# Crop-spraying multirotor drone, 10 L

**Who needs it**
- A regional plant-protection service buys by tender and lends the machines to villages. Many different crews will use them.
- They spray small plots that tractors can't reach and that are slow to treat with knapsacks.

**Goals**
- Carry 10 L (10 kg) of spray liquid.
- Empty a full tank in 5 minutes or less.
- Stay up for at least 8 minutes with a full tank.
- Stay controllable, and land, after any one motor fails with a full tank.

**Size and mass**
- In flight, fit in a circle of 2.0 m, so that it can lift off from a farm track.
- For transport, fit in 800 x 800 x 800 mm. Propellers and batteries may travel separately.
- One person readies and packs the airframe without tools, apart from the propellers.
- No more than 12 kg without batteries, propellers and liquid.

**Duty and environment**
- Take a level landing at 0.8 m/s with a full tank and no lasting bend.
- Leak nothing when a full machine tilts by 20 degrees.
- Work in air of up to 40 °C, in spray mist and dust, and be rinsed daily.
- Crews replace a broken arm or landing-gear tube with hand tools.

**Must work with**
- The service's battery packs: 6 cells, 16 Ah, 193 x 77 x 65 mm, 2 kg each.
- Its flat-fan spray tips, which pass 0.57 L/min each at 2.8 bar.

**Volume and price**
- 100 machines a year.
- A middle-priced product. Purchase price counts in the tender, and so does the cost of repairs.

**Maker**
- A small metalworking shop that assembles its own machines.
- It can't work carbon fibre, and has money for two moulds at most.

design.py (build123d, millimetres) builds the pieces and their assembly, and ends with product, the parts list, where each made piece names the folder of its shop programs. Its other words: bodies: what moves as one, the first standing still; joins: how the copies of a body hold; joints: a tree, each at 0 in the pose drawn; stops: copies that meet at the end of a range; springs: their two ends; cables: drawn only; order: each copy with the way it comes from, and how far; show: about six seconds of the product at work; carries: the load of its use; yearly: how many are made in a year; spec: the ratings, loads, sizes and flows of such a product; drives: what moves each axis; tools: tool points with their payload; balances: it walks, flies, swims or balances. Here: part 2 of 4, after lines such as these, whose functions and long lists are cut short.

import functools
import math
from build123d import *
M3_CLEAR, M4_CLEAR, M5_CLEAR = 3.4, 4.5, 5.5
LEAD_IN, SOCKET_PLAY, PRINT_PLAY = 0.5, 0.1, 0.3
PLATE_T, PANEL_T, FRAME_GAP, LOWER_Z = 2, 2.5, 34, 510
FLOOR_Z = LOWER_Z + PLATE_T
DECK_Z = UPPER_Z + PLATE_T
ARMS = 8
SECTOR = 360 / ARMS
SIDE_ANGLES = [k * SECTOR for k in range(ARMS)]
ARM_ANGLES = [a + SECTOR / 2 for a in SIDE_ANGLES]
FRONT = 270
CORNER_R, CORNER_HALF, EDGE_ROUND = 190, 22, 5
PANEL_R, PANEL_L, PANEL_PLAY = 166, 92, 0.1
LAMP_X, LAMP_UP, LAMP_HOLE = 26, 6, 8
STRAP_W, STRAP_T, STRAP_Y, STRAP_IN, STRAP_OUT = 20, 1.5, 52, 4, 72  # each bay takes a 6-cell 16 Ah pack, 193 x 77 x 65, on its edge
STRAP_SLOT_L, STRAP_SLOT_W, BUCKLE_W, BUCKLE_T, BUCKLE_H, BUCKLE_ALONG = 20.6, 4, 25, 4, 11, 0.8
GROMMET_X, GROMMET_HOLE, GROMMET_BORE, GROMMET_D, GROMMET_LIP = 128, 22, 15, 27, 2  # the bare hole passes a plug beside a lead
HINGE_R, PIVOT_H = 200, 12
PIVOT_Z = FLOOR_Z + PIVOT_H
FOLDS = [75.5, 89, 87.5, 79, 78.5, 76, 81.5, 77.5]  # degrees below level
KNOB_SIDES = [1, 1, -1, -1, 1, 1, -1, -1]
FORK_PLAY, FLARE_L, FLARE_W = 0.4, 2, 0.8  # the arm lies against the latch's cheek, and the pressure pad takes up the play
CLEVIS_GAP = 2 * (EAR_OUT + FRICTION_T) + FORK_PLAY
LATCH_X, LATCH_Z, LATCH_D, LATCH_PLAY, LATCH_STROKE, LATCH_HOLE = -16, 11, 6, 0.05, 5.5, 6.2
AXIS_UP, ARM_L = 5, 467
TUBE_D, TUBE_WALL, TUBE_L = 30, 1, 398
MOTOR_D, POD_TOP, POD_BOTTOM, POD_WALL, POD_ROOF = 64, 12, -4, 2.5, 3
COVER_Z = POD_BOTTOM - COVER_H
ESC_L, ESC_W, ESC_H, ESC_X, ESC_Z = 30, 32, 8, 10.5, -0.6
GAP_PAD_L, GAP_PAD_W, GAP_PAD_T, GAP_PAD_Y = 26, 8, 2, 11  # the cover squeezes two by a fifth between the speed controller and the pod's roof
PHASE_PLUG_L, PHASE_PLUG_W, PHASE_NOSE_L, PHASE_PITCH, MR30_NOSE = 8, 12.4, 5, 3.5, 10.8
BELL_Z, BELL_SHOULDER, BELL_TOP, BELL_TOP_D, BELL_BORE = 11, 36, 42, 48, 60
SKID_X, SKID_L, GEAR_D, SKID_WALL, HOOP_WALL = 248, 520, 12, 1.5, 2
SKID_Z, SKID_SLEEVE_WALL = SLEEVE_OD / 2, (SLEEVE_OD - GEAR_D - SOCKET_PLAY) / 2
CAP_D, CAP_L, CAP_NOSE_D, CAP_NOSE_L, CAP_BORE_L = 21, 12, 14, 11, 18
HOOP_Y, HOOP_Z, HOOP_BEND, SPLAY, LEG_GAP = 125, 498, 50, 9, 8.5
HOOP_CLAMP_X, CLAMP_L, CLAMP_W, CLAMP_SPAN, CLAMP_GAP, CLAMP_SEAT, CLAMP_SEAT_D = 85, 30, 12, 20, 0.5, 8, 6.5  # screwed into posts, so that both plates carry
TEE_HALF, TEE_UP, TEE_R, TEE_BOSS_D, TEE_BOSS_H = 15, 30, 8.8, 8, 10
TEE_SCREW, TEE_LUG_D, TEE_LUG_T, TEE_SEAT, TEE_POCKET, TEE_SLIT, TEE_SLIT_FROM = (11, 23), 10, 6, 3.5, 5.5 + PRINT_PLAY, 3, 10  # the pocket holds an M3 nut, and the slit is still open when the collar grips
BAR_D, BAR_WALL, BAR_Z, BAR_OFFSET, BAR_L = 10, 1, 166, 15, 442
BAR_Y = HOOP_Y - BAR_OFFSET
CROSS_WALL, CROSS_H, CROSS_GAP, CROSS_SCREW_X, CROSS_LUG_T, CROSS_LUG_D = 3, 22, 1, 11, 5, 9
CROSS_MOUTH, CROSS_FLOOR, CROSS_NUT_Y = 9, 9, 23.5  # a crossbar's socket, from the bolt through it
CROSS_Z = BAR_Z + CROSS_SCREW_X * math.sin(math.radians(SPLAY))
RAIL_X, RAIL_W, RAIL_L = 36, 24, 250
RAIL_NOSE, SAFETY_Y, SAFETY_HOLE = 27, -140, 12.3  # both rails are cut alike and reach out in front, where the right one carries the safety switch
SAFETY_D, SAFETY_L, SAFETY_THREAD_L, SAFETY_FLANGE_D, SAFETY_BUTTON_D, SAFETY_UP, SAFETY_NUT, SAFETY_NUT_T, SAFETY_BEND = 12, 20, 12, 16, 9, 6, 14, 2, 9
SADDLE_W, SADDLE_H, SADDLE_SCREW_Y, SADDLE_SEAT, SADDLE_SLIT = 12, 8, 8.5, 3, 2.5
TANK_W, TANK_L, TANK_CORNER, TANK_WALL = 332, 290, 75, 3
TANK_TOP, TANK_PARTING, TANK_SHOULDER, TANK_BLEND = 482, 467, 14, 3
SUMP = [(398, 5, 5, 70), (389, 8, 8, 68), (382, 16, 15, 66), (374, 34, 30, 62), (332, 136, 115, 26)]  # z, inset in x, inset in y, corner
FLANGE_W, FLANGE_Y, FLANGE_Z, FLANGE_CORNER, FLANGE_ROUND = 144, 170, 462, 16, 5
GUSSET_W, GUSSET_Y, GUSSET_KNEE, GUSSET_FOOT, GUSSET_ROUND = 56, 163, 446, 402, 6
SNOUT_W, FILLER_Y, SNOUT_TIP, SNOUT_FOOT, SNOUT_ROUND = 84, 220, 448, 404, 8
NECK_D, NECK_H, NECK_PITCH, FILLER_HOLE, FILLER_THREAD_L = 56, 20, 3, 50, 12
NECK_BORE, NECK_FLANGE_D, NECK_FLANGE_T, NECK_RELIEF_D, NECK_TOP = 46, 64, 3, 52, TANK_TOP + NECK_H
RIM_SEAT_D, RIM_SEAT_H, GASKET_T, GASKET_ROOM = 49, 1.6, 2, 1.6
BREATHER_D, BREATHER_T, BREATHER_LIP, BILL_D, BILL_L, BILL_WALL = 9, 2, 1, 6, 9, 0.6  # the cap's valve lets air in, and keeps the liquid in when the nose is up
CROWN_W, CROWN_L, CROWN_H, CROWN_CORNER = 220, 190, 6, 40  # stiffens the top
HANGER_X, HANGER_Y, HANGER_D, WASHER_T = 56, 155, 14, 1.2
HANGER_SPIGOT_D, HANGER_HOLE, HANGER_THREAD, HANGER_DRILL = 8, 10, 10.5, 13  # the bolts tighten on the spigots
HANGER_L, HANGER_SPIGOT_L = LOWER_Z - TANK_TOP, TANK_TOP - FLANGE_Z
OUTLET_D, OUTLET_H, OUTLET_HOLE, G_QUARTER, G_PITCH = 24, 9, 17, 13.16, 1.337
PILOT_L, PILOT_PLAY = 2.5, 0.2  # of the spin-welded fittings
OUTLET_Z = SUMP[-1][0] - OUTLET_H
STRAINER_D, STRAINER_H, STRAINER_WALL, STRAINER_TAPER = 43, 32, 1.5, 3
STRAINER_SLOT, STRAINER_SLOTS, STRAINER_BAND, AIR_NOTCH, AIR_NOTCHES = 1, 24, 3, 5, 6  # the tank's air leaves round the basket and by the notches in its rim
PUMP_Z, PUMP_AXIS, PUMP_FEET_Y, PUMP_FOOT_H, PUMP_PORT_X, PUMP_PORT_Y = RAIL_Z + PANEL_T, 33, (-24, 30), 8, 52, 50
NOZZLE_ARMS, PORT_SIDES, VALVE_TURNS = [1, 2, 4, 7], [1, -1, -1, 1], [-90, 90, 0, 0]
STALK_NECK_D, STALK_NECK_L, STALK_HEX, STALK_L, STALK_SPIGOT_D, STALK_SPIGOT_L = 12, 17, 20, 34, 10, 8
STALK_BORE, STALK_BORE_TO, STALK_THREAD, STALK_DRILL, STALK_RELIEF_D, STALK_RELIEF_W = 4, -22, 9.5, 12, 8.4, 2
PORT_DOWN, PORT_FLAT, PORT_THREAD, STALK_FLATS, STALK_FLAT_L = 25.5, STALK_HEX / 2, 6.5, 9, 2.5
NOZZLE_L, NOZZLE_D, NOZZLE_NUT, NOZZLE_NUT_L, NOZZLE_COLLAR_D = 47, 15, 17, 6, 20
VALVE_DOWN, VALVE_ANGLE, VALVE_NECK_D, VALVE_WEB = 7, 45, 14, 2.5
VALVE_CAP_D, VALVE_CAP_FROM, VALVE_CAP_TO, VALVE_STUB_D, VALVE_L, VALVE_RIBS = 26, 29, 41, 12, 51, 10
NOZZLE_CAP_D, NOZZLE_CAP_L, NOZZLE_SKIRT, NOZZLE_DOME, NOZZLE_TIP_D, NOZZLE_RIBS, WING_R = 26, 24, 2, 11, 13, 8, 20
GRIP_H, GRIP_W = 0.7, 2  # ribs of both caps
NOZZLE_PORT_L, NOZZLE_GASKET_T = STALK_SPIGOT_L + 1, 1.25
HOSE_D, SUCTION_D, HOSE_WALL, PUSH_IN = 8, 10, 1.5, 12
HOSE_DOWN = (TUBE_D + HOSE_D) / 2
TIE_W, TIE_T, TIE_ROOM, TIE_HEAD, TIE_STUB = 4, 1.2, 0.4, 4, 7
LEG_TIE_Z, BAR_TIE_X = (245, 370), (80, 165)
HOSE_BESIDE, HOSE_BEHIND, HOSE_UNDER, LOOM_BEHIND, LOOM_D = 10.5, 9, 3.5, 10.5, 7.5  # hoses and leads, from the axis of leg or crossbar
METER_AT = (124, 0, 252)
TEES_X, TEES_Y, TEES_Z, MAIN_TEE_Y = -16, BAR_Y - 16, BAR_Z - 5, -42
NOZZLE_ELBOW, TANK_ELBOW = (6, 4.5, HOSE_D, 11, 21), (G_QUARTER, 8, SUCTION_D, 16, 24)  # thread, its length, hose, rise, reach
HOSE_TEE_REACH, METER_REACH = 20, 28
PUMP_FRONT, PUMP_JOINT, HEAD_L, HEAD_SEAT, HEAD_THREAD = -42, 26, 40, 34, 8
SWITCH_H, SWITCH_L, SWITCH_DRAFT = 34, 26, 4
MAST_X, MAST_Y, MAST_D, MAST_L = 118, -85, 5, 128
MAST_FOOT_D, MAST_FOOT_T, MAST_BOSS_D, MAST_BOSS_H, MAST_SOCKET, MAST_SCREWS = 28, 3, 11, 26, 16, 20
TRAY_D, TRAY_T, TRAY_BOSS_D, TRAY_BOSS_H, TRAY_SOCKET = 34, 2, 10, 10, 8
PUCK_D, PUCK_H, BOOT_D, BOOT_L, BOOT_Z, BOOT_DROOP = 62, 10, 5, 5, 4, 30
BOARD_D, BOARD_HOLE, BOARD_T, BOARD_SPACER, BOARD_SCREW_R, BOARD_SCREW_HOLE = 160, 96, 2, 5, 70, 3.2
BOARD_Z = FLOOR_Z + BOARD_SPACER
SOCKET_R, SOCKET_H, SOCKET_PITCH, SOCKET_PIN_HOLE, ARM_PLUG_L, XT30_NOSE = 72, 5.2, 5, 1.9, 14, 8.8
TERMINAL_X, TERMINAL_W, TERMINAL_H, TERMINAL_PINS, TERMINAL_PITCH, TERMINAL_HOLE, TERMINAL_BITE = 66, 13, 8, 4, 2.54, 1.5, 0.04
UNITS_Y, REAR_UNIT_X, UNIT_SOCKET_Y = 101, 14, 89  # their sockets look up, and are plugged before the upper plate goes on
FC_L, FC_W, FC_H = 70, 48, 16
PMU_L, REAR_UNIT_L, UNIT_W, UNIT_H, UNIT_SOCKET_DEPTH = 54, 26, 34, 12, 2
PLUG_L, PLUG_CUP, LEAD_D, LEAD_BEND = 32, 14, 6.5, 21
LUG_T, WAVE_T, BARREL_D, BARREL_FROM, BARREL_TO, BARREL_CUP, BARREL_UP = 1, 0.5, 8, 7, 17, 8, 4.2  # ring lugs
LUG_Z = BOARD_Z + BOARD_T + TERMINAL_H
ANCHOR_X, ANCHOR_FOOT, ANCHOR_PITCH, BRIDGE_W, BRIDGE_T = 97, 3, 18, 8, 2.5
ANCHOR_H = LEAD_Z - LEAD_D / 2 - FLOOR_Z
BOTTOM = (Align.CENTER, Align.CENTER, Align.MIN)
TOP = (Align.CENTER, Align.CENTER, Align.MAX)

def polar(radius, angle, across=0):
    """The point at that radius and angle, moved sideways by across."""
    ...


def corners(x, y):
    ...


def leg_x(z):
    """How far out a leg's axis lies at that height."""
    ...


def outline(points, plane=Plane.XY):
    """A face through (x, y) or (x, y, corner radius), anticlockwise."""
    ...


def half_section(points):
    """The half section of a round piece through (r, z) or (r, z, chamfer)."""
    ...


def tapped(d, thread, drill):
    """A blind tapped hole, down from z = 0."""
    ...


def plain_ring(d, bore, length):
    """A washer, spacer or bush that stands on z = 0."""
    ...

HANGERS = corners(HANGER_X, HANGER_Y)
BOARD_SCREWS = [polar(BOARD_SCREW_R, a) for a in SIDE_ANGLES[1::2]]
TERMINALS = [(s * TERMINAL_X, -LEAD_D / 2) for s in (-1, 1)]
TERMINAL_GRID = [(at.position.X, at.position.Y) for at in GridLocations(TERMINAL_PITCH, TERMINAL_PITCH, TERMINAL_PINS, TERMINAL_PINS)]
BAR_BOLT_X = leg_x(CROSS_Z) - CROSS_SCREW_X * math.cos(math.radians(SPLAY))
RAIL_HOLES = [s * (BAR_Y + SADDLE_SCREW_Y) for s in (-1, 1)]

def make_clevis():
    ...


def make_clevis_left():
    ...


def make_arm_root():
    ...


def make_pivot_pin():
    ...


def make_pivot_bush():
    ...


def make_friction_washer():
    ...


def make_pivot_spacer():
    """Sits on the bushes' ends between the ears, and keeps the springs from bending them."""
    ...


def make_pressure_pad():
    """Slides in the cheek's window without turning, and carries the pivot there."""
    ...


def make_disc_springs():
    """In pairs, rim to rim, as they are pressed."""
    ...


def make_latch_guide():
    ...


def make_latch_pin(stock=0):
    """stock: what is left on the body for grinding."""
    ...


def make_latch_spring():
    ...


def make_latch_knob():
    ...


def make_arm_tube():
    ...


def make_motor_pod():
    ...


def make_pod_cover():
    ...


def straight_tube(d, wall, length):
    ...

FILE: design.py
def make_crossbar():
    with BuildPart() as bar:
        add(straight_tube(BAR_D, BAR_WALL, BAR_L))
        with GridLocations(2 * BAR_BOLT_X, 0, 2, 1):
            Cylinder(M3_CLEAR / 2, 2 * BAR_D, rotation=(90, 0, 0), mode=Mode.SUBTRACT)
    return bar.part


def printed_bore(d, start, end):
    """A printed bore for a tube along z, with a lead-in at its start."""
    r = (d + PRINT_PLAY) / 2
    with BuildPart() as bore:
        revolve(half_section([(0, start), (r + LEAD_IN, start), (r, start + LEAD_IN), (r, end), (0, end)]))
    return bore.part


def make_bar_clamp():
    """A slit collar on a crossbar; one bolt holds the pump rail on it and draws it shut."""
    lip = SADDLE_SCREW_Y + 5
    with BuildPart() as clamp:
        with BuildSketch(Plane.YZ):
            add(outline([(-SADDLE_H, -SADDLE_H, SADDLE_H - 1), (lip, -SADDLE_H, 1), (lip, SADDLE_H, 1), (-SADDLE_H, SADDLE_H, 1)]))
            Rectangle(lip, SADDLE_SLIT, align=(Align.MIN, Align.CENTER), mode=Mode.SUBTRACT)
        extrude(amount=SADDLE_W / 2, both=True)
        with Locations(Rot(0, 90, 0), Rot(0, -90, 0)):
            add(printed_bore(BAR_D, -SADDLE_W / 2, 0), mode=Mode.SUBTRACT)
        with Locations(Pos(0, SADDLE_SCREW_Y, -SADDLE_H) * Rot(180, 0, 0)):
            CounterBoreHole(M3_CLEAR / 2, CLAMP_SEAT_D / 2, SADDLE_SEAT)
    return clamp.part


def make_skid_cap():
    socket, hole, end = (GEAR_D + SOCKET_PLAY) / 2, GEAR_D / 2 - SKID_WALL, CAP_L + CAP_NOSE_L
    with BuildPart() as cap:
        revolve(half_section([(socket, 0, 0.3), (CAP_D / 2, 0, LEAD_IN), (CAP_D / 2, CAP_L, 2), (CAP_NOSE_D / 2, CAP_L), (CAP_NOSE_D / 2, end, LEAD_IN), (hole, end), (hole, CAP_BORE_L), (socket, CAP_BORE_L)]))
    return cap.part


def make_skid_tee():
    """A sleeve for the skid along x, and a slit collar for the leg along y, which one screw draws shut."""
    x, y = TEE_SCREW
    with BuildPart() as tee:
        Cylinder(TEE_R, 2 * TEE_HALF, rotation=(0, 90, 0))
        Cylinder(TEE_R - PRINT_PLAY, TEE_UP, rotation=(-90, 0, 0), align=BOTTOM)
        Cylinder(TEE_BOSS_D / 2, 2 * TEE_BOSS_H)  # seats of the skid's cross bolt
        with BuildSketch():
            with Locations((x / 2, y)):
                SlotCenterToCenter(x, TEE_LUG_D)
        extrude(amount=TEE_LUG_T, both=True)
        with Locations(Rot(0, 90, 0), Rot(0, -90, 0)):
            add(printed_bore(GEAR_D, -TEE_HALF, 0), mode=Mode.SUBTRACT)
        with Locations(Rot(90, 0, 0)):
            add(printed_bore(GEAR_D, -TEE_UP, -LEG_GAP), mode=Mode.SUBTRACT)
        Cylinder(GEAR_D / 4, TEE_UP, rotation=(-90, 0, 0), align=BOTTOM, mode=Mode.SUBTRACT)  # drains the leg
        with Locations((0, TEE_SLIT_FROM)):
            Box(TEE_UP, TEE_UP, TEE_SLIT, align=(Align.MIN, Align.MIN, Align.CENTER), mode=Mode.SUBTRACT)
        # A pocket for the nut on each side, so that the tee suits either end of a skid
        with BuildSketch(Plane.XY.offset(TEE_SEAT), Plane.XY.offset(-TEE_SEAT - TEE_R)):
            with Locations(TEE_SCREW):
                RegularPolygon(TEE_POCKET / 2, 6, major_radius=False, rotation=30)
        extrude(amount=TEE_R, mode=Mode.SUBTRACT)
        with Locations(TEE_SCREW, (0, 0)):
            Hole(M3_CLEAR / 2)
    return tee.part


def make_cross_cap():
    """Half a collar for a leg along z, with a lug to each side."""
    with BuildPart() as cap:
        Cylinder(GEAR_D / 2 + CROSS_WALL, CROSS_H)
        with BuildSketch(Plane.XZ):
            SlotCenterToCenter(2 * CROSS_SCREW_X, CROSS_LUG_D)
        extrude(amount=CROSS_LUG_T, both=True)
        split(bisect_by=Plane.ZX.offset(CROSS_GAP / 2))
        Cylinder(GEAR_D / 2, CROSS_H, mode=Mode.SUBTRACT)
        with GridLocations(2 * CROSS_SCREW_X, 0, 2, 1):
            Cylinder(M3_CLEAR / 2, 2 * CROSS_LUG_T, rotation=(90, 0, 0), mode=Mode.SUBTRACT)
    return cap.part


def make_cross_clamp():
    """The collar's other half, with a crossbar's socket behind it; the inner bolt passes through the bar, and the outer screw's low head leaves room for a folded arm."""
    bolt, bar = Pos(-CROSS_SCREW_X, CROSS_GAP / 2) * Rot(-90, 0, 0), Pos(-CROSS_SCREW_X, BAR_OFFSET) * Rot(0, 90 + SPLAY, 0)
    with BuildPart() as clamp:
        add(make_cross_cap())
        with Locations(bar * Pos(0, 0, -CROSS_MOUTH)):
            Cylinder(BAR_D / 2 + CROSS_WALL, CROSS_MOUTH + CROSS_FLOOR + CROSS_WALL, align=BOTTOM)
        with Locations((-CROSS_SCREW_X, GEAR_D / 2 - 1)):  # web
            Box(CROSS_SCREW_X - GEAR_D / 3, BAR_OFFSET / 2, CROSS_LUG_D, align=(Align.MIN, Align.MIN, Align.CENTER))
        with Locations(bolt):
            Cylinder(CROSS_LUG_D / 2, CROSS_NUT_Y - CROSS_GAP / 2, align=BOTTOM)
            Hole(M3_CLEAR / 2)
        Cylinder(GEAR_D / 2, CROSS_H, mode=Mode.SUBTRACT)
        with Locations(bar):
            add(printed_bore(BAR_D, -CROSS_MOUTH, CROSS_FLOOR), mode=Mode.SUBTRACT)
    return clamp.part


def make_cross_clamp_left():
    with BuildPart() as clamp:
        add(make_cross_clamp())
        mirror(about=Plane.YZ, mode=Mode.REPLACE)
    return clamp.part


def make_pump_rail():
    with BuildPart() as rail:
        with BuildSketch():
            with Locations((0, -RAIL_NOSE / 2)):
                RectangleRounded(RAIL_W, RAIL_L + RAIL_NOSE, EDGE_ROUND)
            with Locations((0, SAFETY_Y)):
                Circle(SAFETY_HOLE / 2, mode=Mode.SUBTRACT)
            with Locations(*[(0, y) for y in RAIL_HOLES]):
                Circle(M3_CLEAR / 2, mode=Mode.SUBTRACT)
            with Locations(*[(0, y) for y in PUMP_FEET_Y]):
                Circle(M4_CLEAR / 2, mode=Mode.SUBTRACT)
        extrude(amount=PANEL_T)
    return rail.part


def make_safety_switch():
    """A latching push switch; its flange stands on z = 0, and its lead leaves below."""
    r, flange, button = SAFETY_D / 2, SAFETY_FLANGE_D / 2, SAFETY_BUTTON_D / 2
    with BuildPart() as switch:
        revolve(half_section([(0, -SAFETY_L), (r - 0.5, -SAFETY_L), (r - 0.5, -SAFETY_THREAD_L), (r, -SAFETY_THREAD_L), (r, 0), (flange, 0), (flange, 2, LEAD_IN),
                              (button, 2), (button, SAFETY_UP, LEAD_IN), (0, SAFETY_UP)]))
    return switch.part


def make_switch_nut():
    with BuildPart() as nut:
        with BuildSketch():
            RegularPolygon(SAFETY_NUT / 2, 6, major_radius=False)
        extrude(amount=SAFETY_NUT_T)
        Hole(SAFETY_D / 2)
    return nut.part


# ---- Tank

def tank_hull(wall):
    """Shoulder, drafted sides and the sump."""
    rows = [(TANK_PARTING, 0, 0, TANK_CORNER), *SUMP]
    with BuildPart() as hull:
        with BuildSketch(Plane.XY.offset(TANK_PARTING)):
            RectangleRounded(TANK_W - 2 * wall, TANK_L - 2 * wall, TANK_CORNER - wall)
        extrude(amount=TANK_TOP - TANK_PARTING - wall)
        fillet(hull.edges().group_by(Axis.Z)[-1], TANK_SHOULDER - wall)
        with BuildSketch(Plane.XY.offset(TANK_TOP - wall)):
            RectangleRounded(CROWN_W - wall, CROWN_L - wall, CROWN_CORNER)
        extrude(amount=CROWN_H, taper=60)
        sections = []
        for k, (z, x, y, corner) in enumerate(rows):
            above, below = rows[max(k - 1, 0)], rows[min(k + 1, len(rows) - 1)]
            lean = 0 if k < 2 else math.atan2(below[1] - above[1], above[0] - below[0])
            inward, up = wall * math.cos(lean), wall if k == len(rows) - 1 else wall * math.sin(lean)
            with BuildSketch(Plane.XY.offset(z + up), mode=Mode.PRIVATE) as section:
                RectangleRounded(TANK_W - 2 * (x + inward), TANK_L - 2 * (y + inward), corner - inward)
            sections.append(section.sketch.face())
        loft(sections[:2], ruled=True)
        loft(sections[1:-1])
        loft(sections[-2:], ruled=True)
    return hull.part


def tank_flanges(wall):
    """The ledges at front and rear that the tank hangs by."""
    with BuildPart() as flanges:
        with BuildSketch(Plane.XY.offset(FLANGE_Z + wall)):
            RectangleRounded(FLANGE_W - 2 * wall, 2 * (FLANGE_Y - wall), FLANGE_CORNER - wall)
        extrude(amount=TANK_TOP - FLANGE_Z - 2 * wall)
        fillet(flanges.edges().filter_by(Plane.XY), FLANGE_ROUND - wall)
    return flanges.part


def tank_gusset(wall):
    """The buttress under the front ledge."""
    back, top = -TANK_L / 2 + 25, TANK_PARTING + 5
    side = outline([(-GUSSET_Y, top), (-GUSSET_Y, GUSSET_KNEE, 12), (-TANK_L / 2 + 10, GUSSET_FOOT), (back, GUSSET_FOOT), (back, top)])
    with BuildPart() as gusset:
        with BuildSketch(Plane.YZ):
            add(side)
            if wall:
                offset(amount=-wall, kind=Kind.INTERSECTION)
        extrude(amount=GUSSET_W / 2 - wall, both=True)
        fillet([e for e in gusset.edges().filter_by(Plane.YZ) if e.center().Y < -TANK_L / 2 and e.center().Z < TANK_PARTING], GUSSET_ROUND - wall)
    return gusset.part


def tank_snout(wall):
    """The filler's snout at the rear"""
    tip, root = FILLER_Y + SNOUT_W / 2, TANK_L / 2 - 20
    floor = Plane((0, tip, SNOUT_TIP), z_dir=(0, SNOUT_FOOT - SNOUT_TIP, tip - root)).offset(wall)
    with BuildPart() as snout:
        with BuildSketch(Plane.XY.offset(TANK_TOP - wall)):
            with Locations((0, FILLER_Y)):
                SlotCenterToCenter(2 * (FILLER_Y - root), SNOUT_W - 2 * wall, rotation=90)
                Rectangle(SNOUT_W, 2 * FILLER_Y, align=(Align.CENTER, Align.MIN), mode=Mode.SUBTRACT)
                Circle(SNOUT_W / 2 - wall)
        extrude(amount=SUMP[-1][0] - TANK_TOP)
        split(bisect_by=floor)
        fillet([e for e in snout.edges() if e not in snout.edges().filter_by(Axis.Z)], SNOUT_ROUND - wall)
    return snout.part


@functools.cache
def tank_body(wall=0):
    """The tank's outside, or with a wall the room in it."""
    with BuildPart() as body:
        add(tank_hull(wall))
        for lump in (tank_flanges, tank_gusset, tank_snout):
            add(lump(wall))
            fillet(body.edges(Select.NEW), TANK_BLEND + wall)
        with Locations(*[(x, y, FLANGE_Z - 1) for x, y in HANGERS]):  # closed tunnels for the bolts
            Cylinder(HANGER_HOLE / 2 + wall, HANGER_L, align=BOTTOM, mode=Mode.SUBTRACT)
    return body.part


def make_tank():
    with BuildPart() as tank:
        add(tank_body())
        add(tank_body(TANK_WALL), mode=Mode.SUBTRACT)
        with Locations((0, 0, SUMP[-1][0])):
            Hole(OUTLET_HOLE / 2, 2 * TANK_WALL)
        with Locations((0, FILLER_Y, TANK_TOP)):
            Hole(FILLER_HOLE / 2, 2 * TANK_WALL)
    return tank.part


def make_filler_neck():
    bore, pilot, relief = NECK_BORE / 2, (FILLER_HOLE - PILOT_PLAY) / 2, NECK_H - FILLER_THREAD_L
    with BuildPart() as neck:  # thread M56 x 3
        revolve(half_section([(bore, -PILOT_L), (pilot, -PILOT_L, LEAD_IN), (pilot, 0), (NECK_FLANGE_D / 2, 0), (NECK_FLANGE_D / 2, NECK_FLANGE_T), (NECK_RELIEF_D / 2, NECK_FLANGE_T),
                              (NECK_RELIEF_D / 2, relief), (NECK_D / 2, relief), (NECK_D / 2, NECK_H, 1.5), (RIM_SEAT_D / 2, NECK_H), (RIM_SEAT_D / 2, NECK_H - RIM_SEAT_H), (bore, NECK_H - RIM_SEAT_H)]))
    return neck.part


def make_outlet_boss():
    pilot, top = (OUTLET_HOLE - PILOT_PLAY) / 2, OUTLET_H + PILOT_L
    with BuildPart() as boss:  # G1/4 through
        revolve(half_section([(G_QUARTER / 2, 0), (OUTLET_D / 2, 0, 1), (OUTLET_D / 2, OUTLET_H), (pilot, OUTLET_H), (pilot, top, LEAD_IN), (G_QUARTER / 2, top)]))
    return boss.part


def make_strainer():
    r, rim = STRAINER_D / 2, RIM_SEAT_D / 2 - 0.3
    with BuildPart() as strainer:
        revolve(half_section([(0, -STRAINER_H), (r - STRAINER_TAPER, -STRAINER_H), (r, 0), (rim, 0), (rim, STRAINER_WALL), (r - STRAINER_WALL, STRAINER_WALL),
                              (r - STRAINER_TAPER - STRAINER_WALL, STRAINER_WALL - STRAINER_H), (0, STRAINER_WALL - STRAINER_H)]))
        with BuildSketch(Plane.XY.offset(-STRAINER_H)):
            with GridLocations(2.6, 0, 11, 1):
                Rectangle(STRAINER_SLOT, STRAINER_D)
            Circle(r - 6, mode=Mode.INTERSECT)
            Rectangle(STRAINER_D, 3, mode=Mode.SUBTRACT)
        extrude(amount=STRAINER_WALL, mode=Mode.SUBTRACT)
        with Locations((0, 0, -STRAINER_H / 2)):
            with PolarLocations(r, STRAINER_SLOTS):
                Box(r, STRAINER_SLOT, STRAINER_H - 2 * STRAINER_BAND, mode=Mode.SUBTRACT)
        with PolarLocations(r + STRAINER_WALL / 3, AIR_NOTCHES):
            Box(AIR_NOTCH, AIR_NOTCH, STRAINER_WALL, align=(Align.MIN, Align.CENTER, Align.MIN), mode=Mode.SUBTRACT)
    return strainer.part


def make_tank_cap():
    with BuildPart() as cap:
        revolve(half_section([(NECK_D / 2, -FILLER_THREAD_L), (NECK_D / 2 + 3, -FILLER_THREAD_L), (NECK_D / 2 + 3, 5, 1.5), (7, 5), (7, 7, 1), (1, 7), (1, GASKET_ROOM), (NECK_D / 2, GASKET_ROOM)]))
        with Locations((0, 0, GASKET_ROOM)):
            Cylinder(BREATHER_D / 2 - BREATHER_LIP, BREATHER_LIP, align=BOTTOM, mode=Mode.SUBTRACT)
            with Locations((0, 0, BREATHER_LIP)):  # the valve's flange lies behind a lip
                Cylinder(BREATHER_D / 2, BREATHER_T, align=BOTTOM, mode=Mode.SUBTRACT)
        with Locations((0, 0, 3)):
            with PolarLocations(NECK_D / 2 + 3, 12):
                Box(2, 3, FILLER_THREAD_L + 3, align=TOP)
    return cap.part


def make_cap_valve():
    """A duckbill, shut, under a flange that stands on z = 0; its relief lip is left undrawn"""
    with BuildPart() as valve:
        Cylinder(BREATHER_D / 2, BREATHER_T, align=BOTTOM)
        Hole(BILL_D / 2 - BILL_WALL)
        for wall, mode in ((0, Mode.ADD), (BILL_WALL, Mode.SUBTRACT)):
            with BuildSketch():
                Circle(BILL_D / 2 - wall)
            with BuildSketch(Plane.XY.offset(wall - BILL_L)):
                Ellipse(BILL_D / 2 - wall, 1.5 * BILL_WALL - wall)
            loft(mode=mode)
    return valve.part


def make_cap_gasket():
    return plain_ring(NECK_D - 0.5, NECK_BORE, GASKET_T)


# ---- Spray line

def make_nozzle_stalk():
    spigot, relief, end, corner = STALK_SPIGOT_D / 2, -STALK_L - STALK_RELIEF_W, -STALK_L - STALK_SPIGOT_L, STALK_HEX / math.sqrt(3)
    with BuildPart() as stalk:  # spigot M10 x 1
        revolve(half_section([(STALK_BORE / 2, end), (spigot, end, 0.7), (spigot, relief), (STALK_RELIEF_D / 2, relief), (STALK_RELIEF_D / 2, -STALK_L), (corner + 0.1, -STALK_L, 2),
                              (corner + 0.1, -STALK_NECK_L, 2), (STALK_NECK_D / 2, -STALK_NECK_L), (STALK_NECK_D / 2, 0, 0.3), (0, 0), (0, STALK_BORE_TO), (STALK_BORE / 2, STALK_BORE_TO)]))
        with BuildSketch():
            RegularPolygon(STALK_HEX / 2, 6, major_radius=False)
        extrude(amount=end, mode=Mode.INTERSECT)
        add(tapped(5, STALK_THREAD, STALK_DRILL), mode=Mode.SUBTRACT)
        with GridLocations(0, STALK_FLATS + STALK_NECK_D, 1, 2):
            Box(STALK_NECK_D, STALK_NECK_D, STALK_FLAT_L, align=TOP, mode=Mode.SUBTRACT)
        with Locations(Pos(0, PORT_FLAT, -PORT_DOWN) * Rot(-90, 0, 0)):
            add(tapped(6, PORT_THREAD, PORT_FLAT), mode=Mode.SUBTRACT)
    return stalk.part


def valve_cap():
    """The anti-drip valve along z: its neck, the ribbed nut over its diaphragm, and the stub that holds its spring."""
    r = VALVE_CAP_D / 2 - GRIP_H
    with BuildPart() as valve:
        revolve(half_section([(0, 0), (VALVE_NECK_D / 2, 0), (VALVE_NECK_D / 2, VALVE_CAP_FROM - 6), (r - 2, VALVE_CAP_FROM - 2), (r - 2, VALVE_CAP_FROM), (r, VALVE_CAP_FROM), (r, VALVE_CAP_TO, 2),
                              (VALVE_STUB_D / 2, VALVE_CAP_TO), (VALVE_STUB_D / 2, VALVE_L, 1), (VALVE_STUB_D / 4, VALVE_L), (VALVE_STUB_D / 4, VALVE_L - 1), (0, VALVE_L - 1)]))
        with Locations((0, 0, VALVE_CAP_FROM)):
            with PolarLocations(r, VALVE_RIBS, 180 / VALVE_RIBS):
                Box(2 * GRIP_H, GRIP_W, VALVE_CAP_TO - VALVE_CAP_FROM - 2.5, align=BOTTOM)
    return valve.part


def make_nozzle_body():
    r, collar, skirt = NOZZLE_D / 2, NOZZLE_COLLAR_D / 2, NOZZLE_SKIRT - NOZZLE_L
    with BuildPart() as body:
        revolve(half_section([(0, -NOZZLE_L), (r, -NOZZLE_L), (r, skirt), (collar, skirt), (collar, skirt + 3, 1), (r, skirt + 3), (r, -NOZZLE_NUT_L), (0, -NOZZLE_NUT_L)]))
        with BuildSketch():
            RegularPolygon(NOZZLE_NUT / 2, 6, major_radius=False)
        extrude(amount=-NOZZLE_NUT_L)
        with Locations(Pos(0, 0, -VALVE_DOWN) * Rot(0, VALVE_ANGLE - 180, 0)):
            add(valve_cap())
        # Web between the valve and the barrel
        out, down = polar(VALVE_CAP_FROM - 1, 90 - VALVE_ANGLE)
        extrude(outline([(0, -VALVE_DOWN), (-out, -VALVE_DOWN - down), (0, -VALVE_DOWN - VALVE_CAP_FROM - 4)], Plane.XZ), VALVE_WEB / 2, both=True)
        Cylinder(STALK_SPIGOT_D / 2, NOZZLE_PORT_L, align=TOP, mode=Mode.SUBTRACT)
        Hole(STALK_BORE / 2)
    return body.part


def make_nozzle_gasket():
    return plain_ring(STALK_SPIGOT_D - 1, STALK_BORE, NOZZLE_GASKET_T)


def make_nozzle_cap():
    """A ribbed, domed cap with a wing, and the flat-fan tip in its end."""
    r, tip, shoulder, end = NOZZLE_CAP_D / 2 - GRIP_H, NOZZLE_TIP_D / 2, NOZZLE_DOME - NOZZLE_CAP_L + 1, -NOZZLE_CAP_L
    with BuildPart() as cap:
        with BuildSketch(Plane.XZ):
            with BuildLine():
                Polyline((r, shoulder), (r, NOZZLE_SKIRT - 1), (r - 1, NOZZLE_SKIRT), (NOZZLE_D / 2, NOZZLE_SKIRT), (NOZZLE_D / 2, 0), (STALK_BORE / 2, 0), (STALK_BORE / 2, end + 3),
                         (0.6, end + 1.5), (0.6, end), (tip - 1.5, end), (tip - 1, end + 1), (tip + 0.5, end + 1))
                TangentArc((r, shoulder), (tip + 0.5, end + 1), tangent=(0, -1))
            make_face()
        revolve()
        with Locations((0, 0, NOZZLE_SKIRT - 1.5)):
            with PolarLocations(r, NOZZLE_RIBS, 180 / NOZZLE_RIBS):
                Box(2 * GRIP_H, GRIP_W, NOZZLE_SKIRT - 2 - shoulder, align=TOP)
        extrude(outline([(r - 2, 0), (r - 2, shoulder - 3), (WING_R, shoulder - 3, 1.5), (WING_R, shoulder + 3, 1.5)], Plane.XZ), GRIP_W / 2, both=True)
        with Locations((0, 0, end)):  # flat-fan slit
            Box(1, NOZZLE_TIP_D - 4, 2.4, mode=Mode.SUBTRACT)
    return cap.part


def push_in_elbow(thread, length, hose, rise, reach):
    """Thread down from z = 0; the hose leaves along x."""
    with BuildPart() as elbow:
        Cylinder(thread / 2, length, align=TOP)
        with BuildSketch():
            RegularPolygon(max(thread + 2, 11) / 2, 6, major_radius=False)
        extrude(amount=3.5)
        Cylinder(hose / 2 + 1.4, rise + hose / 2, align=BOTTOM)
        with Locations(Pos(0, 0, rise) * Rot(0, 90, 0)):
            Cylinder(hose / 2 + 1, reach, align=BOTTOM)
            with Locations((0, 0, reach)):
                Cylinder(hose / 2 + 2.5, 14, align=TOP)
                Cylinder(hose / 2, PUSH_IN, align=TOP, mode=Mode.SUBTRACT)
            Cylinder(hose / 2 - 1.5, reach, align=BOTTOM, mode=Mode.SUBTRACT)
        with Locations((0, 0, rise + 1)):
            Cylinder(thread / 4, rise + length + 1, align=TOP, mode=Mode.SUBTRACT)
    return elbow.part


def make_nozzle_elbow():
    return push_in_elbow(*NOZZLE_ELBOW)


def make_tank_elbow():
    return push_in_elbow(*TANK_ELBOW)


def make_hose_tee():
    ports = [Rot(0, 90, 0), Rot(0, -90, 0), Rot(-90, 0, 0)]
    with BuildPart() as tee:
        Box(12, 12, 12)
        with Locations(*ports):
            Cylinder(HOSE_D / 2 + 1.5, HOSE_TEE_REACH, align=BOTTOM)
            with Locations((0, 0, HOSE_TEE_REACH)):
                Cylinder(HOSE_D / 2 + 3, PUSH_IN + 1, align=TOP)
                Cylinder(HOSE_D / 2, PUSH_IN, align=TOP, mode=Mode.SUBTRACT)
        with Locations(*ports):
            Cylinder(HOSE_D / 2 - 1.5, HOSE_TEE_REACH, align=BOTTOM, mode=Mode.SUBTRACT)
    return tee.part


PUMP_FEET = [(s * RAIL_X, y) for s in (-1, 1) for y in PUMP_FEET_Y]
PUMP_LINE = Plane((0, 0, PUMP_AXIS), x_dir=(1, 0, 0), z_dir=(0, 1, 0))
HEAD_SCREWS = corners(19.5, 14)


def make_pump_motor():
    with BuildPart() as motor:
        with BuildSketch(Plane.XY.offset(PUMP_FOOT_H)):
            with Locations((0, sum(PUMP_FEET_Y) / 2)):
                RectangleRounded(2 * RAIL_X + 18, PUMP_FEET_Y[1] - PUMP_FEET_Y[0] + 18, 8)
        extrude(amount=-3)
        with Locations(*PUMP_FEET):  # rubber feet
            Cylinder(7, PUMP_FOOT_H, align=BOTTOM)
            Hole(M4_CLEAR / 2)
        revolve(PUMP_LINE * half_section([(0, PUMP_FRONT - 4), (8, PUMP_FRONT - 4, 1), (8, PUMP_FRONT), (27, PUMP_FRONT, 3), (27, PUMP_JOINT), (0, PUMP_JOINT)]), Axis(PUMP_LINE.origin, PUMP_LINE.z_dir))
        revolve(PUMP_LINE * half_section([(0, PUMP_FRONT), (3.05, PUMP_FRONT), (3.05, -35), (18, -35), (18, 19), (3.05, 19), (3.05, PUMP_JOINT), (0, PUMP_JOINT)]), Axis(PUMP_LINE.origin, PUMP_LINE.z_dir), mode=Mode.SUBTRACT)
        with BuildSketch(PUMP_LINE.offset(PUMP_JOINT)):
            with Locations(*HEAD_SCREWS):
                Circle(1.5)
        extrude(amount=-HEAD_THREAD, mode=Mode.SUBTRACT)
    return motor.part

def make_pump_head():
    with BuildPart() as head:
        with BuildSketch(PUMP_LINE.offset(PUMP_JOINT)):
            RectangleRounded(54, 2 * (PUMP_AXIS - PUMP_FOOT_H), 11)
        extrude(amount=HEAD_L)
        with BuildSketch(PUMP_LINE.offset(PUMP_JOINT + HEAD_L)):  # pressure switch
            RectangleRounded(32, SWITCH_H, 6)
        extrude(amount=SWITCH_L, taper=SWITCH_DRAFT)
        with Locations((0, PUMP_PORT_Y, PUMP_AXIS)):
            Cylinder(10, 78, rotation=(0, 90, 0))
            Cylinder(7, 2 * PUMP_PORT_X, rotation=(0, 90, 0))
            Cylinder(3, 2 * PUMP_PORT_X, rotation=(0, 90, 0), mode=Mode.SUBTRACT)
        for side, hose in ((1, SUCTION_D), (-1, HOSE_D)):  # push-in ports
            with Locations(Pos(side * PUMP_PORT_X, PUMP_PORT_Y, PUMP_AXIS) * Rot(0, side * 90, 0)):
                Cylinder(hose / 2, PUSH_IN, align=TOP, mode=Mode.SUBTRACT)
        with Locations(PUMP_LINE.offset(PUMP_JOINT + HEAD_L)):
            with Locations(*HEAD_SCREWS):
                CounterBoreHole(M3_CLEAR / 2, 3, HEAD_L - HEAD_SEAT)
        with Locations(PUMP_LINE.offset(PUMP_JOINT)):
            Cylinder(13, 13, align=BOTTOM, mode=Mode.SUBTRACT)
    return head.part


def make_pump_rotor():
    with BuildPart() as rotor:
        revolve(half_section([(0, PUMP_FRONT + 0.1), (3, PUMP_FRONT + 0.1), (3, -34.9), (7, -34.9), (7, -24), (17.5, -24), (17.5, 15), (5, 15), (5, 18.9), (3, 18.9), (3, PUMP_JOINT + 10), (0, PUMP_JOINT + 10)]))
        with Locations((1.5, 0, PUMP_JOINT + 2)):  # eccentric
            Cylinder(9, 8, align=BOTTOM)
    return rotor.part


def make_flow_meter():
    with BuildPart() as meter:
        with Locations((0, 0, -2)):
            Cylinder(14, 16, align=BOTTOM)
        chamfer(meter.edges().group_by(Axis.Z)[-1], 2)
        Box(22, 26, 20)
        with Locations((0, 0, -2)):
            Cylinder(7.5, 2 * METER_REACH, rotation=(90, 0, 0))
            Cylinder(3.5, 2 * METER_REACH, rotation=(90, 0, 0), mode=Mode.SUBTRACT)
        with Locations(*[Pos(0, s * METER_REACH, -2) * Rot(-90 * s, 0, 0) for s in (-1, 1)]):
            Cylinder(SUCTION_D / 2, PUSH_IN, align=TOP, mode=Mode.SUBTRACT)
        with Locations((17, 0, 6)):
            Cylinder(3.5, 10, rotation=(0, 90, 0))
    return meter.part


def make_hose(d, start, sag, end):
    """Between two push-in sockets, whose z axes point out of their mouths."""
    with BuildLine() as path:
        first, last = (Plane(place) for place in (start, end))
        Line(first.origin - first.z_dir * PUSH_IN, first.origin)
        Spline(first.origin, sag, last.origin, tangents=[first.z_dir, -last.z_dir])
        Line(last.origin, last.origin - last.z_dir * PUSH_IN)
    with BuildPart() as hose:
        with BuildSketch(first.offset(-PUSH_IN)):
            Circle(d / 2)
            Circle(d / 2 - HOSE_WALL, mode=Mode.SUBTRACT)
        sweep(path=path.wire())
    return hose.part


def make_branch_hose(span):
    """Straight between two tees, that far apart."""
    return straight_tube(HOSE_D, HOSE_WALL, span - 2 * (HOSE_TEE_REACH - PUSH_IN))


def make_tie(*rounds, head):
    """A band drawn round circles (y, z, diameter), given anticlockwise; its head stands on the first, at that angle."""
    pairs = list(zip(rounds, rounds[1:] + rounds[:1]))
    leans = [math.degrees(math.atan2(b[1] - a[1], b[0] - a[0]) - math.acos((a[2] - b[2]) / 2 / math.dist(a[:2], b[:2]))) for a, b in pairs]
    with BuildPart() as tie:
        for grow, mode in ((TIE_T, Mode.ADD), (0, Mode.SUBTRACT)):
            with BuildSketch(Plane.YZ):
                with BuildLine():
                    for (a, b), before, lean in zip(pairs, leans[-1:] + leans, leans):
                        arc = CenterArc(a[:2], a[2] / 2 + grow, before, (lean - before) % 360)
                        Line(arc @ 1, Vector(b[:2]) + Vector(polar(b[2] / 2 + grow, lean)))
                make_face()
            extrude(amount=TIE_W / 2, both=True, mode=mode)
        y, z, d = rounds[0]
        with Locations(Pos(0, y, z) * Rot(head - 90, 0, 0) * Pos(0, 0, d / 2 + TIE_T / 4)):
            Box(TIE_W + TIE_T, TIE_HEAD, TIE_HEAD, align=BOTTOM)
            Box(TIE_W, TIE_T, TIE_STUB, align=BOTTOM)
    return tie.part


TIED_HOSE = HOSE_D + TIE_ROOM
TIED_LEG, HOSE_ON_LEG = (0, 0, GEAR_D), (0, HOSE_BESIDE * math.cos(math.radians(SPLAY)), TIED_HOSE)


def make_cable_tie():
    """Round an arm's tube and the hose under it."""
    return make_tie((0, 0, TUBE_D), (0, -HOSE_DOWN, TIED_HOSE), head=180)


def make_bar_tie():
    return make_tie((HOSE_BEHIND, -HOSE_UNDER, TIED_HOSE), (0, 0, BAR_D), head=270)


def make_leg_tie():
    return make_tie(TIED_LEG, HOSE_ON_LEG, head=180)


def make_loom_tie():
    """Round the right front leg, its hose, and the leads of pump and flow meter."""
    return make_tie(TIED_LEG, (LOOM_BEHIND, 0, LOOM_D), HOSE_ON_LEG, head=180)


def make_relief_tie():
    """Round two battery leads and the bridge of their anchor, whose top is z = 0."""
    lead, corner = LEAD_D / 2, 0.5 - BRIDGE_T
    return make_tie((lead, lead, LEAD_D), (-lead, lead, LEAD_D), (-BRIDGE_W / 2, corner, 1), (BRIDGE_W / 2, corner, 1), head=30)


# ---- Masts, straps and electrics

def make_mast_base():
    socket, floor = (MAST_D + SOCKET_PLAY) / 2, MAST_BOSS_H - MAST_SOCKET
    with BuildPart() as base:
        revolve(half_section([(0, 0), (MAST_FOOT_D / 2, 0), (MAST_FOOT_D / 2, MAST_FOOT_T, LEAD_IN), (MAST_BOSS_D / 2, MAST_FOOT_T), (MAST_BOSS_D / 2, MAST_BOSS_H - 7),
                              (socket + 1.5, MAST_BOSS_H), (socket, MAST_BOSS_H), (socket, floor), (0, floor)]))
        with GridLocations(MAST_SCREWS, 0, 2, 1):
            Hole(M3_CLEAR / 2)
    return base.part


def make_mast():
    with BuildPart() as mast:
        Cylinder(MAST_D / 2, MAST_L, align=BOTTOM)
    return mast.part


def make_antenna_tray():
    socket, top = (MAST_D + SOCKET_PLAY) / 2, TRAY_BOSS_H + TRAY_T
    with BuildPart() as tray:
        revolve(half_section([(socket, 0), (socket + 1.5, 0), (TRAY_BOSS_D / 2 + 1, TRAY_BOSS_H), (TRAY_D / 2, TRAY_BOSS_H, LEAD_IN), (TRAY_D / 2, top), (0, top), (0, TRAY_SOCKET), (socket, TRAY_SOCKET)]))
    return tray.part


BOOT = Pos(0, -PUCK_D / 2, BOOT_Z) * Rot(90 + BOOT_DROOP, 0, 0)  # where an antenna's lead leaves


def make_antenna():
    with BuildPart() as puck:
        with BuildSketch(Plane.XZ):
            with BuildLine():
                Polyline((0, PUCK_H), (0, 0), (PUCK_D / 2 - 2, 0), (PUCK_D / 2, 2), (PUCK_D / 2, 5))
                Spline((PUCK_D / 2, 5), (PUCK_D / 2 - 8, PUCK_H - 1.5), (0, PUCK_H), tangents=[(-0.4, 1), (-1, 0)])
            make_face()
        revolve()
        with Locations(BOOT):
            Cylinder(BOOT_D / 2, 2 * BOOT_L)
    return puck.part


STRAP_UNDER = -PLATE_T - STRAP_T / 2
STRAP_LOOPS = [  # the slack loop over the deck, from the outer slot to the inner, how far its two edges twist apart, and where a loose end hangs
    ([(74, 40), (73, 76), (50, 94), (14, 86), (0, 52)], 0),
    ([(68, 24), (56, 42), (30, 54), (4, 49), (0, 28)], 0.06),
    ([(77, 32), (79, 54), (60, 68), (30, 65), (14, 44)], 0.08, [(32, 38), (48, 10)]),
    ([(66, 20), (58, 35), (40, 47), (22, 41), (10, 24)], 0.16),
]


def strap_curve(loop, stretch=1):
    with BuildLine() as middle:
        Spline((STRAP_OUT, 4), *[(x, z * stretch) for x, z in loop], (STRAP_IN, 4), tangents=[(0, 1), (0, -1)])
    return middle.edge()


def strap_edge(loop, stretch, side, y):
    """The area inside one face of a strap, at one of its edges."""
    curve = strap_curve(loop, stretch)
    points = [curve @ (k / 24) + (curve % (k / 24)).rotate(Axis.Z, -90) * side for k in range(25)]
    with BuildSketch(Plane.XZ.offset(-y)) as edge:
        with BuildLine():
            Spline(*points, tangents=[(0, 1), (0, -1)])
            FilletPolyline(points[-1], (STRAP_IN - side, STRAP_UNDER - side), (STRAP_OUT + side, STRAP_UNDER - side), points[0], radius=1.25 + side)
        make_face()
    return edge.sketch.face()


def make_strap(loop, twist, loose_end=None):
    """A closed band through two slots of the upper plate, whose top is z = 0."""
    curve = strap_curve(loop)
    with BuildPart() as strap:
        for side, mode in ((STRAP_T / 2, Mode.ADD), (-STRAP_T / 2, Mode.SUBTRACT)):
            loft([strap_edge(loop, 1 + s * twist, side, s * STRAP_W / 2) for s in (-1, 1)], ruled=True, mode=mode)
        with BuildSketch(Plane.XZ):  # the buckle rides on the loop, and comes to lie on top of a pack
            with Locations(curve @ BUCKLE_ALONG):
                SlotOverall(BUCKLE_H, BUCKLE_T, rotation=curve.tangent_angle_at(BUCKLE_ALONG))
        extrude(amount=BUCKLE_W / 2, both=True)
        if loose_end:
            with BuildSketch(Plane.XZ):
                with BuildLine(mode=Mode.PRIVATE) as hanging:
                    ThreePointArc(curve @ BUCKLE_ALONG, *loose_end)
                SlotArc(hanging.edge(), STRAP_T)
            extrude(amount=STRAP_W / 2, both=True)
    return strap.part


def make_grommet(hole, inside, outside, wall):
    bore, lip = inside / 2, outside / 2
    with BuildPart() as grommet:
        revolve(half_section([(bore, -GROMMET_LIP), (lip, -GROMMET_LIP, 0.8), (lip, 0), (hole / 2, 0), (hole / 2, wall), (lip, wall), (lip, wall + GROMMET_LIP, 0.8), (bore, wall + GROMMET_LIP)]))
    return grommet.part


def make_tie_anchor():
    with BuildPart() as anchor:
        with BuildSketch():
            SlotCenterToCenter(ANCHOR_PITCH, BRIDGE_W)
            with GridLocations(ANCHOR_PITCH, 0, 2, 1):
                Circle(M3_CLEAR / 2, mode=Mode.SUBTRACT)
        extrude(amount=ANCHOR_FOOT)
        Box(TIE_W + 6, BRIDGE_W, ANCHOR_H, align=BOTTOM)
        with Locations((0, 0, ANCHOR_H - BRIDGE_T)):
            Box(TIE_W + 0.6, BRIDGE_W, 2, align=TOP, mode=Mode.SUBTRACT)
    return anchor.part


def make_board_terminal():
    with BuildPart() as terminal:
        Box(TERMINAL_W, TERMINAL_W, TERMINAL_H, align=BOTTOM)
        with Locations((0, 0, TERMINAL_H)):
            Hole(2.5, TERMINAL_H - LEAD_IN)
        with Locations(*TERMINAL_GRID):
            Cylinder((TERMINAL_HOLE + TERMINAL_BITE) / 2, BOARD_T, align=TOP)
    return terminal.part


def make_ring_lug():
    """Its eye lies on z = 0, and the lead leaves along x."""
    with BuildPart() as lug:
        Cylinder(5.5, LUG_T, align=BOTTOM)
        Box(BARREL_FROM + 1, 6, LUG_T, align=(Align.MIN, Align.CENTER, Align.MIN))
        Hole(M5_CLEAR / 2)
        with Locations(Pos(BARREL_TO, 0, BARREL_UP) * Rot(0, 90, 0)):
            Cylinder(BARREL_D / 2, BARREL_TO - BARREL_FROM, align=TOP)
            Cylinder(LEAD_D / 2, BARREL_CUP, align=TOP, mode=Mode.SUBTRACT)
    return lug.part


def make_battery_plug(pin=False):
    """A shrouded socket, or with a pin its mate."""
    with BuildPart() as plug:
        revolve(half_section([(LEAD_D / 2, 0), (4.2, 0), (6.5, 10), (6.5, PLUG_L, 0.8), (3.6, PLUG_L), (3.6, PLUG_CUP + 3), (0, PLUG_CUP + 3), (0, PLUG_CUP), (LEAD_D / 2, PLUG_CUP)]))
        if pin:
            revolve(half_section([(0, PLUG_CUP), (2.5, PLUG_CUP), (2.5, PLUG_L - 2, 1), (0, PLUG_L - 2)]))
    return plug.part


def make_distribution_board():
    with BuildPart() as board:
        with BuildSketch():
            Circle(BOARD_D / 2)
            Circle(BOARD_HOLE / 2, mode=Mode.SUBTRACT)
            with Locations(*BOARD_SCREWS):
                Circle(BOARD_SCREW_HOLE / 2, mode=Mode.SUBTRACT)
            with Locations(*TERMINALS):
                with Locations(*TERMINAL_GRID):
                    Circle(TERMINAL_HOLE / 2, mode=Mode.SUBTRACT)
            with Locations(*[polar(SOCKET_R, a, s * SOCKET_PITCH / 2) for a in ARM_ANGLES for s in (-1, 1)]):
                Circle(SOCKET_PIN_HOLE / 2, mode=Mode.SUBTRACT)
        extrude(amount=BOARD_T)
    return board.part


def make_board_spacer():
    return plain_ring(7, 3, BOARD_SPACER)  # tapped M3


def keyed_nose(width, play=0):
    """The nose of an XT30 or an MR30, along x, with two bevels as its key."""
    w, h = width / 2 + play, 2 + play
    with BuildSketch(Plane.YZ.shift_origin((0, 0, SOCKET_H / 2))) as nose:
        Polygon((-w, -h), (w - 1, -h), (w, 1 - h), (w, h - 1), (w - 1, h), (-w, h), align=None)
    return nose.sketch


def make_arm_socket():
    with BuildPart() as socket:
        Box(9, 10, SOCKET_H, align=(Align.MAX, Align.CENTER, Align.MIN))
        extrude(keyed_nose(XT30_NOSE, 0.02), 6)
    return socket.part


def make_arm_plug():
    with BuildPart() as plug:
        Box(ARM_PLUG_L, 10.2, SOCKET_H, align=(Align.MIN, Align.CENTER, Align.MIN))
        extrude(keyed_nose(XT30_NOSE), 6.2, mode=Mode.SUBTRACT)
    return plug.part


def make_phase_plug():
    with BuildPart() as plug:
        Box(PHASE_PLUG_L, PHASE_PLUG_W, SOCKET_H, align=(Align.MAX, Align.CENTER, Align.MIN))
        extrude(keyed_nose(MR30_NOSE, 0.02), PHASE_NOSE_L)
    return plug.part


def module(length, width, height, ports=()):
    """A boxed unit that is taped down by its underside; ports: (x, y, width along x, width along y) of its sockets."""
    with BuildPart() as unit:
        with BuildSketch():
            RectangleRounded(length, width, 3)
        extrude(amount=height)
        chamfer(unit.edges().group_by(Axis.Z)[-1], 0.8)
        for x, y, along, across in ports:
            with Locations((x, y, height / 2)):
                Box(along, across, height / 2, mode=Mode.SUBTRACT)
    return unit.part


def make_flight_controller():
    return module(FC_L, FC_W, FC_H, [(s * FC_L / 2, 0, 2, 40) for s in (-1, 1)] + [(0, s * FC_W / 2, 56, 2) for s in (-1, 1)])


def make_floor_unit(length):
    """Power module, receiver or pump driver, with a row of sockets in its top."""
    with BuildPart() as unit:
        add(module(length, UNIT_W, UNIT_H))
        with Locations((0, UNIT_SOCKET_Y - UNITS_Y, UNIT_H)):
            Box(length - 6, 5, UNIT_SOCKET_DEPTH, align=TOP, mode=Mode.SUBTRACT)
    return unit.part


def make_speed_controller():
    with BuildPart() as controller:
        add(module(ESC_L, ESC_W, ESC_H))
        extrude(Pos(-ESC_L / 2, 0, (ESC_H - SOCKET_H) / 2) * keyed_nose(MR30_NOSE), PHASE_NOSE_L + 0.2, mode=Mode.SUBTRACT)
    return controller.part


def make_thermal_pad():
    with BuildPart() as pad:
        Box(GAP_PAD_L, GAP_PAD_W, GAP_PAD_T, align=BOTTOM)
    return pad.part


def make_status_lamp():
    with BuildPart() as lamp:
        add(module(14, 14, 4))
        Cylinder(3, 5.5, align=BOTTOM)
    return lamp.part


# ---- Standard parts

def make_cap_screw(d, length):
    head, key = {3: (5.5, 2.5), 4: (7, 3), 5: (8.5, 4)}[d]
    with BuildPart() as screw:
        revolve(half_section([(0, -length), (d / 2, -length, 0.12 * d), (d / 2, 0), (head / 2, 0), (head / 2, d, 0.08 * d), (0, d)]))
        with BuildSketch(Plane.XY.offset(d)):
            RegularPolygon(key / 2, 6, major_radius=False)
        extrude(amount=-0.55 * d, mode=Mode.SUBTRACT)
    return screw.part


def make_button_screw(d, length):
    head, high, key = {3: (5.7, 1.65, 2), 5: (9.5, 2.75, 3)}[d]
    with BuildPart() as screw:
        with BuildSketch(Plane.XZ):
            with BuildLine():
                Polyline((0.22 * head, high), (0, high), (0, -length), (0.38 * d, -length), (d / 2, 0.12 * d - length), (d / 2, 0), (head / 2, 0), (head / 2, 0.15 * high))
                RadiusArc((0.22 * head, high), (head / 2, 0.15 * high), 0.55 * head)
            make_face()
        revolve()
        with BuildSketch(Plane.XY.offset(high)):
            RegularPolygon(key / 2, 6, major_radius=False)
        extrude(amount=-0.6 * high, mode=Mode.SUBTRACT)
    return screw.part


def make_countersunk_screw(length):
    with BuildPart() as screw:
        revolve(half_section([(0, -length), (1.5, -length, 0.3), (1.5, -1.86), (3.36, 0), (0, 0)]))
        with BuildSketch():
            RegularPolygon(1, 6, major_radius=False)
        extrude(amount=-1.3, mode=Mode.SUBTRACT)
    return screw.part


def make_locknut(d):
    flats, metal, high = {3: (5.5, 2.4, 4), 4: (7, 3.2, 5)}[d]
    with BuildPart() as nut:
        with BuildSketch():
            RegularPolygon(flats / 2, 6, major_radius=False)
        extrude(amount=metal)
        Cylinder(0.47 * flats, high, align=BOTTOM)
        Hole(d / 2)
    return nut.part


def make_large_washer():
    return plain_ring(15, 5.3, WASHER_T)


def make_m5_washer(thickness):
    return plain_ring(10, 5.3, thickness)


# ---- Places

FLIP = Rot(180, 0, 0)
EACH = range(ARMS)
HINGE = [Rot(0, 0, a) * Pos(HINGE_R, 0, PIVOT_Z) for a in ARM_ANGLES]
ARM = [hinge * Pos(0, side * FORK_PLAY / 2, 0) * Rot(0, fold, 0) for hinge, side, fold in zip(HINGE, KNOB_SIDES, FOLDS)]
RIGHT_HINGES, LEFT_HINGES = ([k for k in EACH if KNOB_SIDES[k] == side] for side in (1, -1))
PIVOT = [hinge * Rot(-90 * side, 0, 0) for hinge, side in zip(HINGE, KNOB_SIDES)]
LATCH = [hinge * Pos(LATCH_X, side * CLEVIS_GAP / 2, LATCH_Z) * Rot(-90 * side, 0, 0) for hinge, side in zip(HINGE, KNOB_SIDES)]
POD = [arm * Pos(ARM_L, 0, AXIS_UP) for arm in ARM]
MOTOR = [pod * Pos(0, 0, POD_TOP) for pod in POD]
HUB = [motor * Pos(0, 0, BELL_TOP) * Rot(0, 0, 60) for motor in MOTOR]
SILVER_ARMS, BLACK_ARMS = EACH[1::2], EACH[::2]
STALK = [POD[k] * Pos(0, 0, COVER_Z) * Rot(0, 0, 90 - 90 * side) for k, side in zip(NOZZLE_ARMS, PORT_SIDES)]
NOZZLE = [POD[k] * Pos(0, 0, COVER_Z - STALK_L) * Rot(0, 0, turn) for k, turn in zip(NOZZLE_ARMS, VALVE_TURNS)]
# Each tip is turned until its fan lies across the flight path, and its cap clamps it there with the wing to the rear
TIP = [POD[k] * Pos(0, 0, COVER_Z - STALK_L - NOZZLE_L) * Rot(0, 0, FRONT - 180 - ARM_ANGLES[k]) for k in NOZZLE_ARMS]
PORT = [POD[k] * Pos(0, side * PORT_FLAT, COVER_Z - PORT_DOWN) * Rot(-90 * side, 0, 180) for k, side in zip(NOZZLE_ARMS, PORT_SIDES)]
PANEL = [Rot(0, 0, a + 90) * Pos(0, PANEL_T / 2 - PANEL_R, FLOOR_Z + (FRAME_GAP - PANEL_PLAY) / 2) * Rot(90, 0, 0) for a in SIDE_ANGLES]
FRONT_PANEL, LEFT_PANEL, RIGHT_PANEL = (PANEL[SIDE_ANGLES.index(FRONT + a)] for a in (0, -SECTOR, SECTOR))
PLAIN_PANELS = [place for place, a in zip(PANEL, SIDE_ANGLES) if abs(a - FRONT) > SECTOR]
LAMP = FRONT_PANEL * Pos(LAMP_X, LAMP_UP, PANEL_T)
AERIAL_HOLE = {-1: LEFT_PANEL * Pos(-LAMP_X, LAMP_UP), 1: RIGHT_PANEL * Pos(LAMP_X, LAMP_UP)}
LUG = [Pos(x, y, LUG_Z) * Rot(0, 0, 90 - math.copysign(90, x)) for x, y in TERMINALS]
PMU, RECEIVER, DRIVER = Pos(0, -UNITS_Y, FLOOR_Z) * Rot(0, 0, 180), Pos(-REAR_UNIT_X, UNITS_Y, FLOOR_Z), Pos(REAR_UNIT_X, UNITS_Y, FLOOR_Z)
SOCKET = [Rot(0, 0, a) * Pos(BOARD_D / 2, 0, BOARD_Z + BOARD_T) for a in ARM_ANGLES]
FEET = corners(SKID_X, HOOP_Y)
TEE = [Plane((x, y, SKID_Z), x_dir=(0, x, 0), z_dir=Vector(x, 0, 0).rotate(Axis.Y, -math.copysign(SPLAY, x))).location for x, y in FEET]
TEE_HANDS = [math.copysign(1, x * y) for x, y in FEET]  # each collar's lug points to the skid's near end
SKID_END = [Pos(x, math.copysign(SKID_L / 2 - CAP_BORE_L, y), SKID_Z) * Rot(-math.copysign(90, y), 0, 0) for x, y in FEET]
CROSS_SIDES = (1, 1, -1, -1)
CROSS = [Rot(0, 0, turn) * Pos(side * leg_x(CROSS_Z), -HOOP_Y, CROSS_Z) * Rot(0, -side * SPLAY, 0) for side, turn in zip(CROSS_SIDES, (0, 180, 0, 180))]
CROSS_SCREW, BAR_BOLT = ([place * Pos(s * side * CROSS_SCREW_X, 0, 0) * Rot(90, 0, 0) for place, side in zip(CROSS, CROSS_SIDES)] for s in (1, -1))
SADDLE = [Rot(0, 0, turn) * Pos(s * RAIL_X, BAR_Y, BAR_Z) for turn in (180, 0) for s in (-1, 1)]
RAIL_BOLTS = corners(RAIL_X, RAIL_HOLES[1])
LEG_TIE = [Pos(math.copysign(leg_x(z), x), y, z) * Rot(0, 0, 90 - math.copysign(90, x)) * Rot(0, -90 - SPLAY, 0) for x, y in FEET for z in LEG_TIE_Z]
BAR_TIE = [Rot(0, 0, turn) * Pos(s * x, -BAR_Y, BAR_Z) for turn in (0, 180) for s in (-1, 1) for x in BAR_TIE_X]
PUMP = Pos(0, 0, PUMP_Z)
SAFETY = Pos(RAIL_X, SAFETY_Y, PUMP_Z)
OUTLET = Pos(0, 0, OUTLET_Z) * Rot(0, 0, -35) * FLIP
METER = Pos(METER_AT) * Rot(0, 0, -12) * Rot(-22, 0, 0)
METER_PORT = [METER * Pos(0, s * METER_REACH, -2) * Rot(-90 * s, 0, 0) for s in (-1, 1)]
TANK_HOSE = (OUTLET * Pos(TANK_ELBOW[4], 0, TANK_ELBOW[3]) * Rot(0, 90, 0), (82, -52, 289), METER_PORT[0])
PUMP_HOSE = (METER_PORT[1], (98, 59, 215), PUMP * Pos(PUMP_PORT_X, PUMP_PORT_Y, PUMP_AXIS) * Rot(0, 90, 0))
HOSE_TEE = [Pos(TEES_X, y, TEES_Z) * Rot(0, 0, turn) for y, turn in ((MAIN_TEE_Y, 90), (-TEES_Y, 0), (TEES_Y, 180))]
PRESSURE_HOSE = (PUMP * Pos(-PUMP_PORT_X, PUMP_PORT_Y, PUMP_AXIS) * Rot(0, -90, 0), (-102, 8, 180), HOSE_TEE[0] * Pos(0, HOSE_TEE_REACH, 0) * Rot(-90, 0, 0))
STRAP = [Pos(0, y, DECK_Z) * Rot(0, 0, turn) for turn in (180, 0) for y in (-STRAP_Y, STRAP_Y)]
RED_PLUG, RED_LINK_PLUG = Plane((-131, -11, 574), z_dir=(-0.35, -0.6, 0.7)).location, Plane((208, 8, 538), z_dir=(0.7, 0, -0.7)).location
BLACK_PLUG, BLACK_LINK_PLUG = Plane((36, -14, 561), z_dir=(-1, 0, -0.15)).location, Plane((-102, -8, 612), z_dir=(0.5, -0.2, 0.85)).location

if __name__ == "__main__":
    clevis, clevis_left, root, pivot, bush = make_clevis(), make_clevis_left(), make_arm_root(), make_pivot_pin(), make_pivot_bush()
    guide, pin, spring, knob = make_latch_guide(), make_latch_pin(), make_latch_spring(), make_latch_knob()
    tube, pod, cover, esc, thermal_pad = make_arm_tube(), make_motor_pod(), make_pod_cover(), make_speed_controller(), make_thermal_pad()
    friction, pivot_spacer, pressure_pad, discs = make_friction_washer(), make_pivot_spacer(), make_pressure_pad(), make_disc_springs()
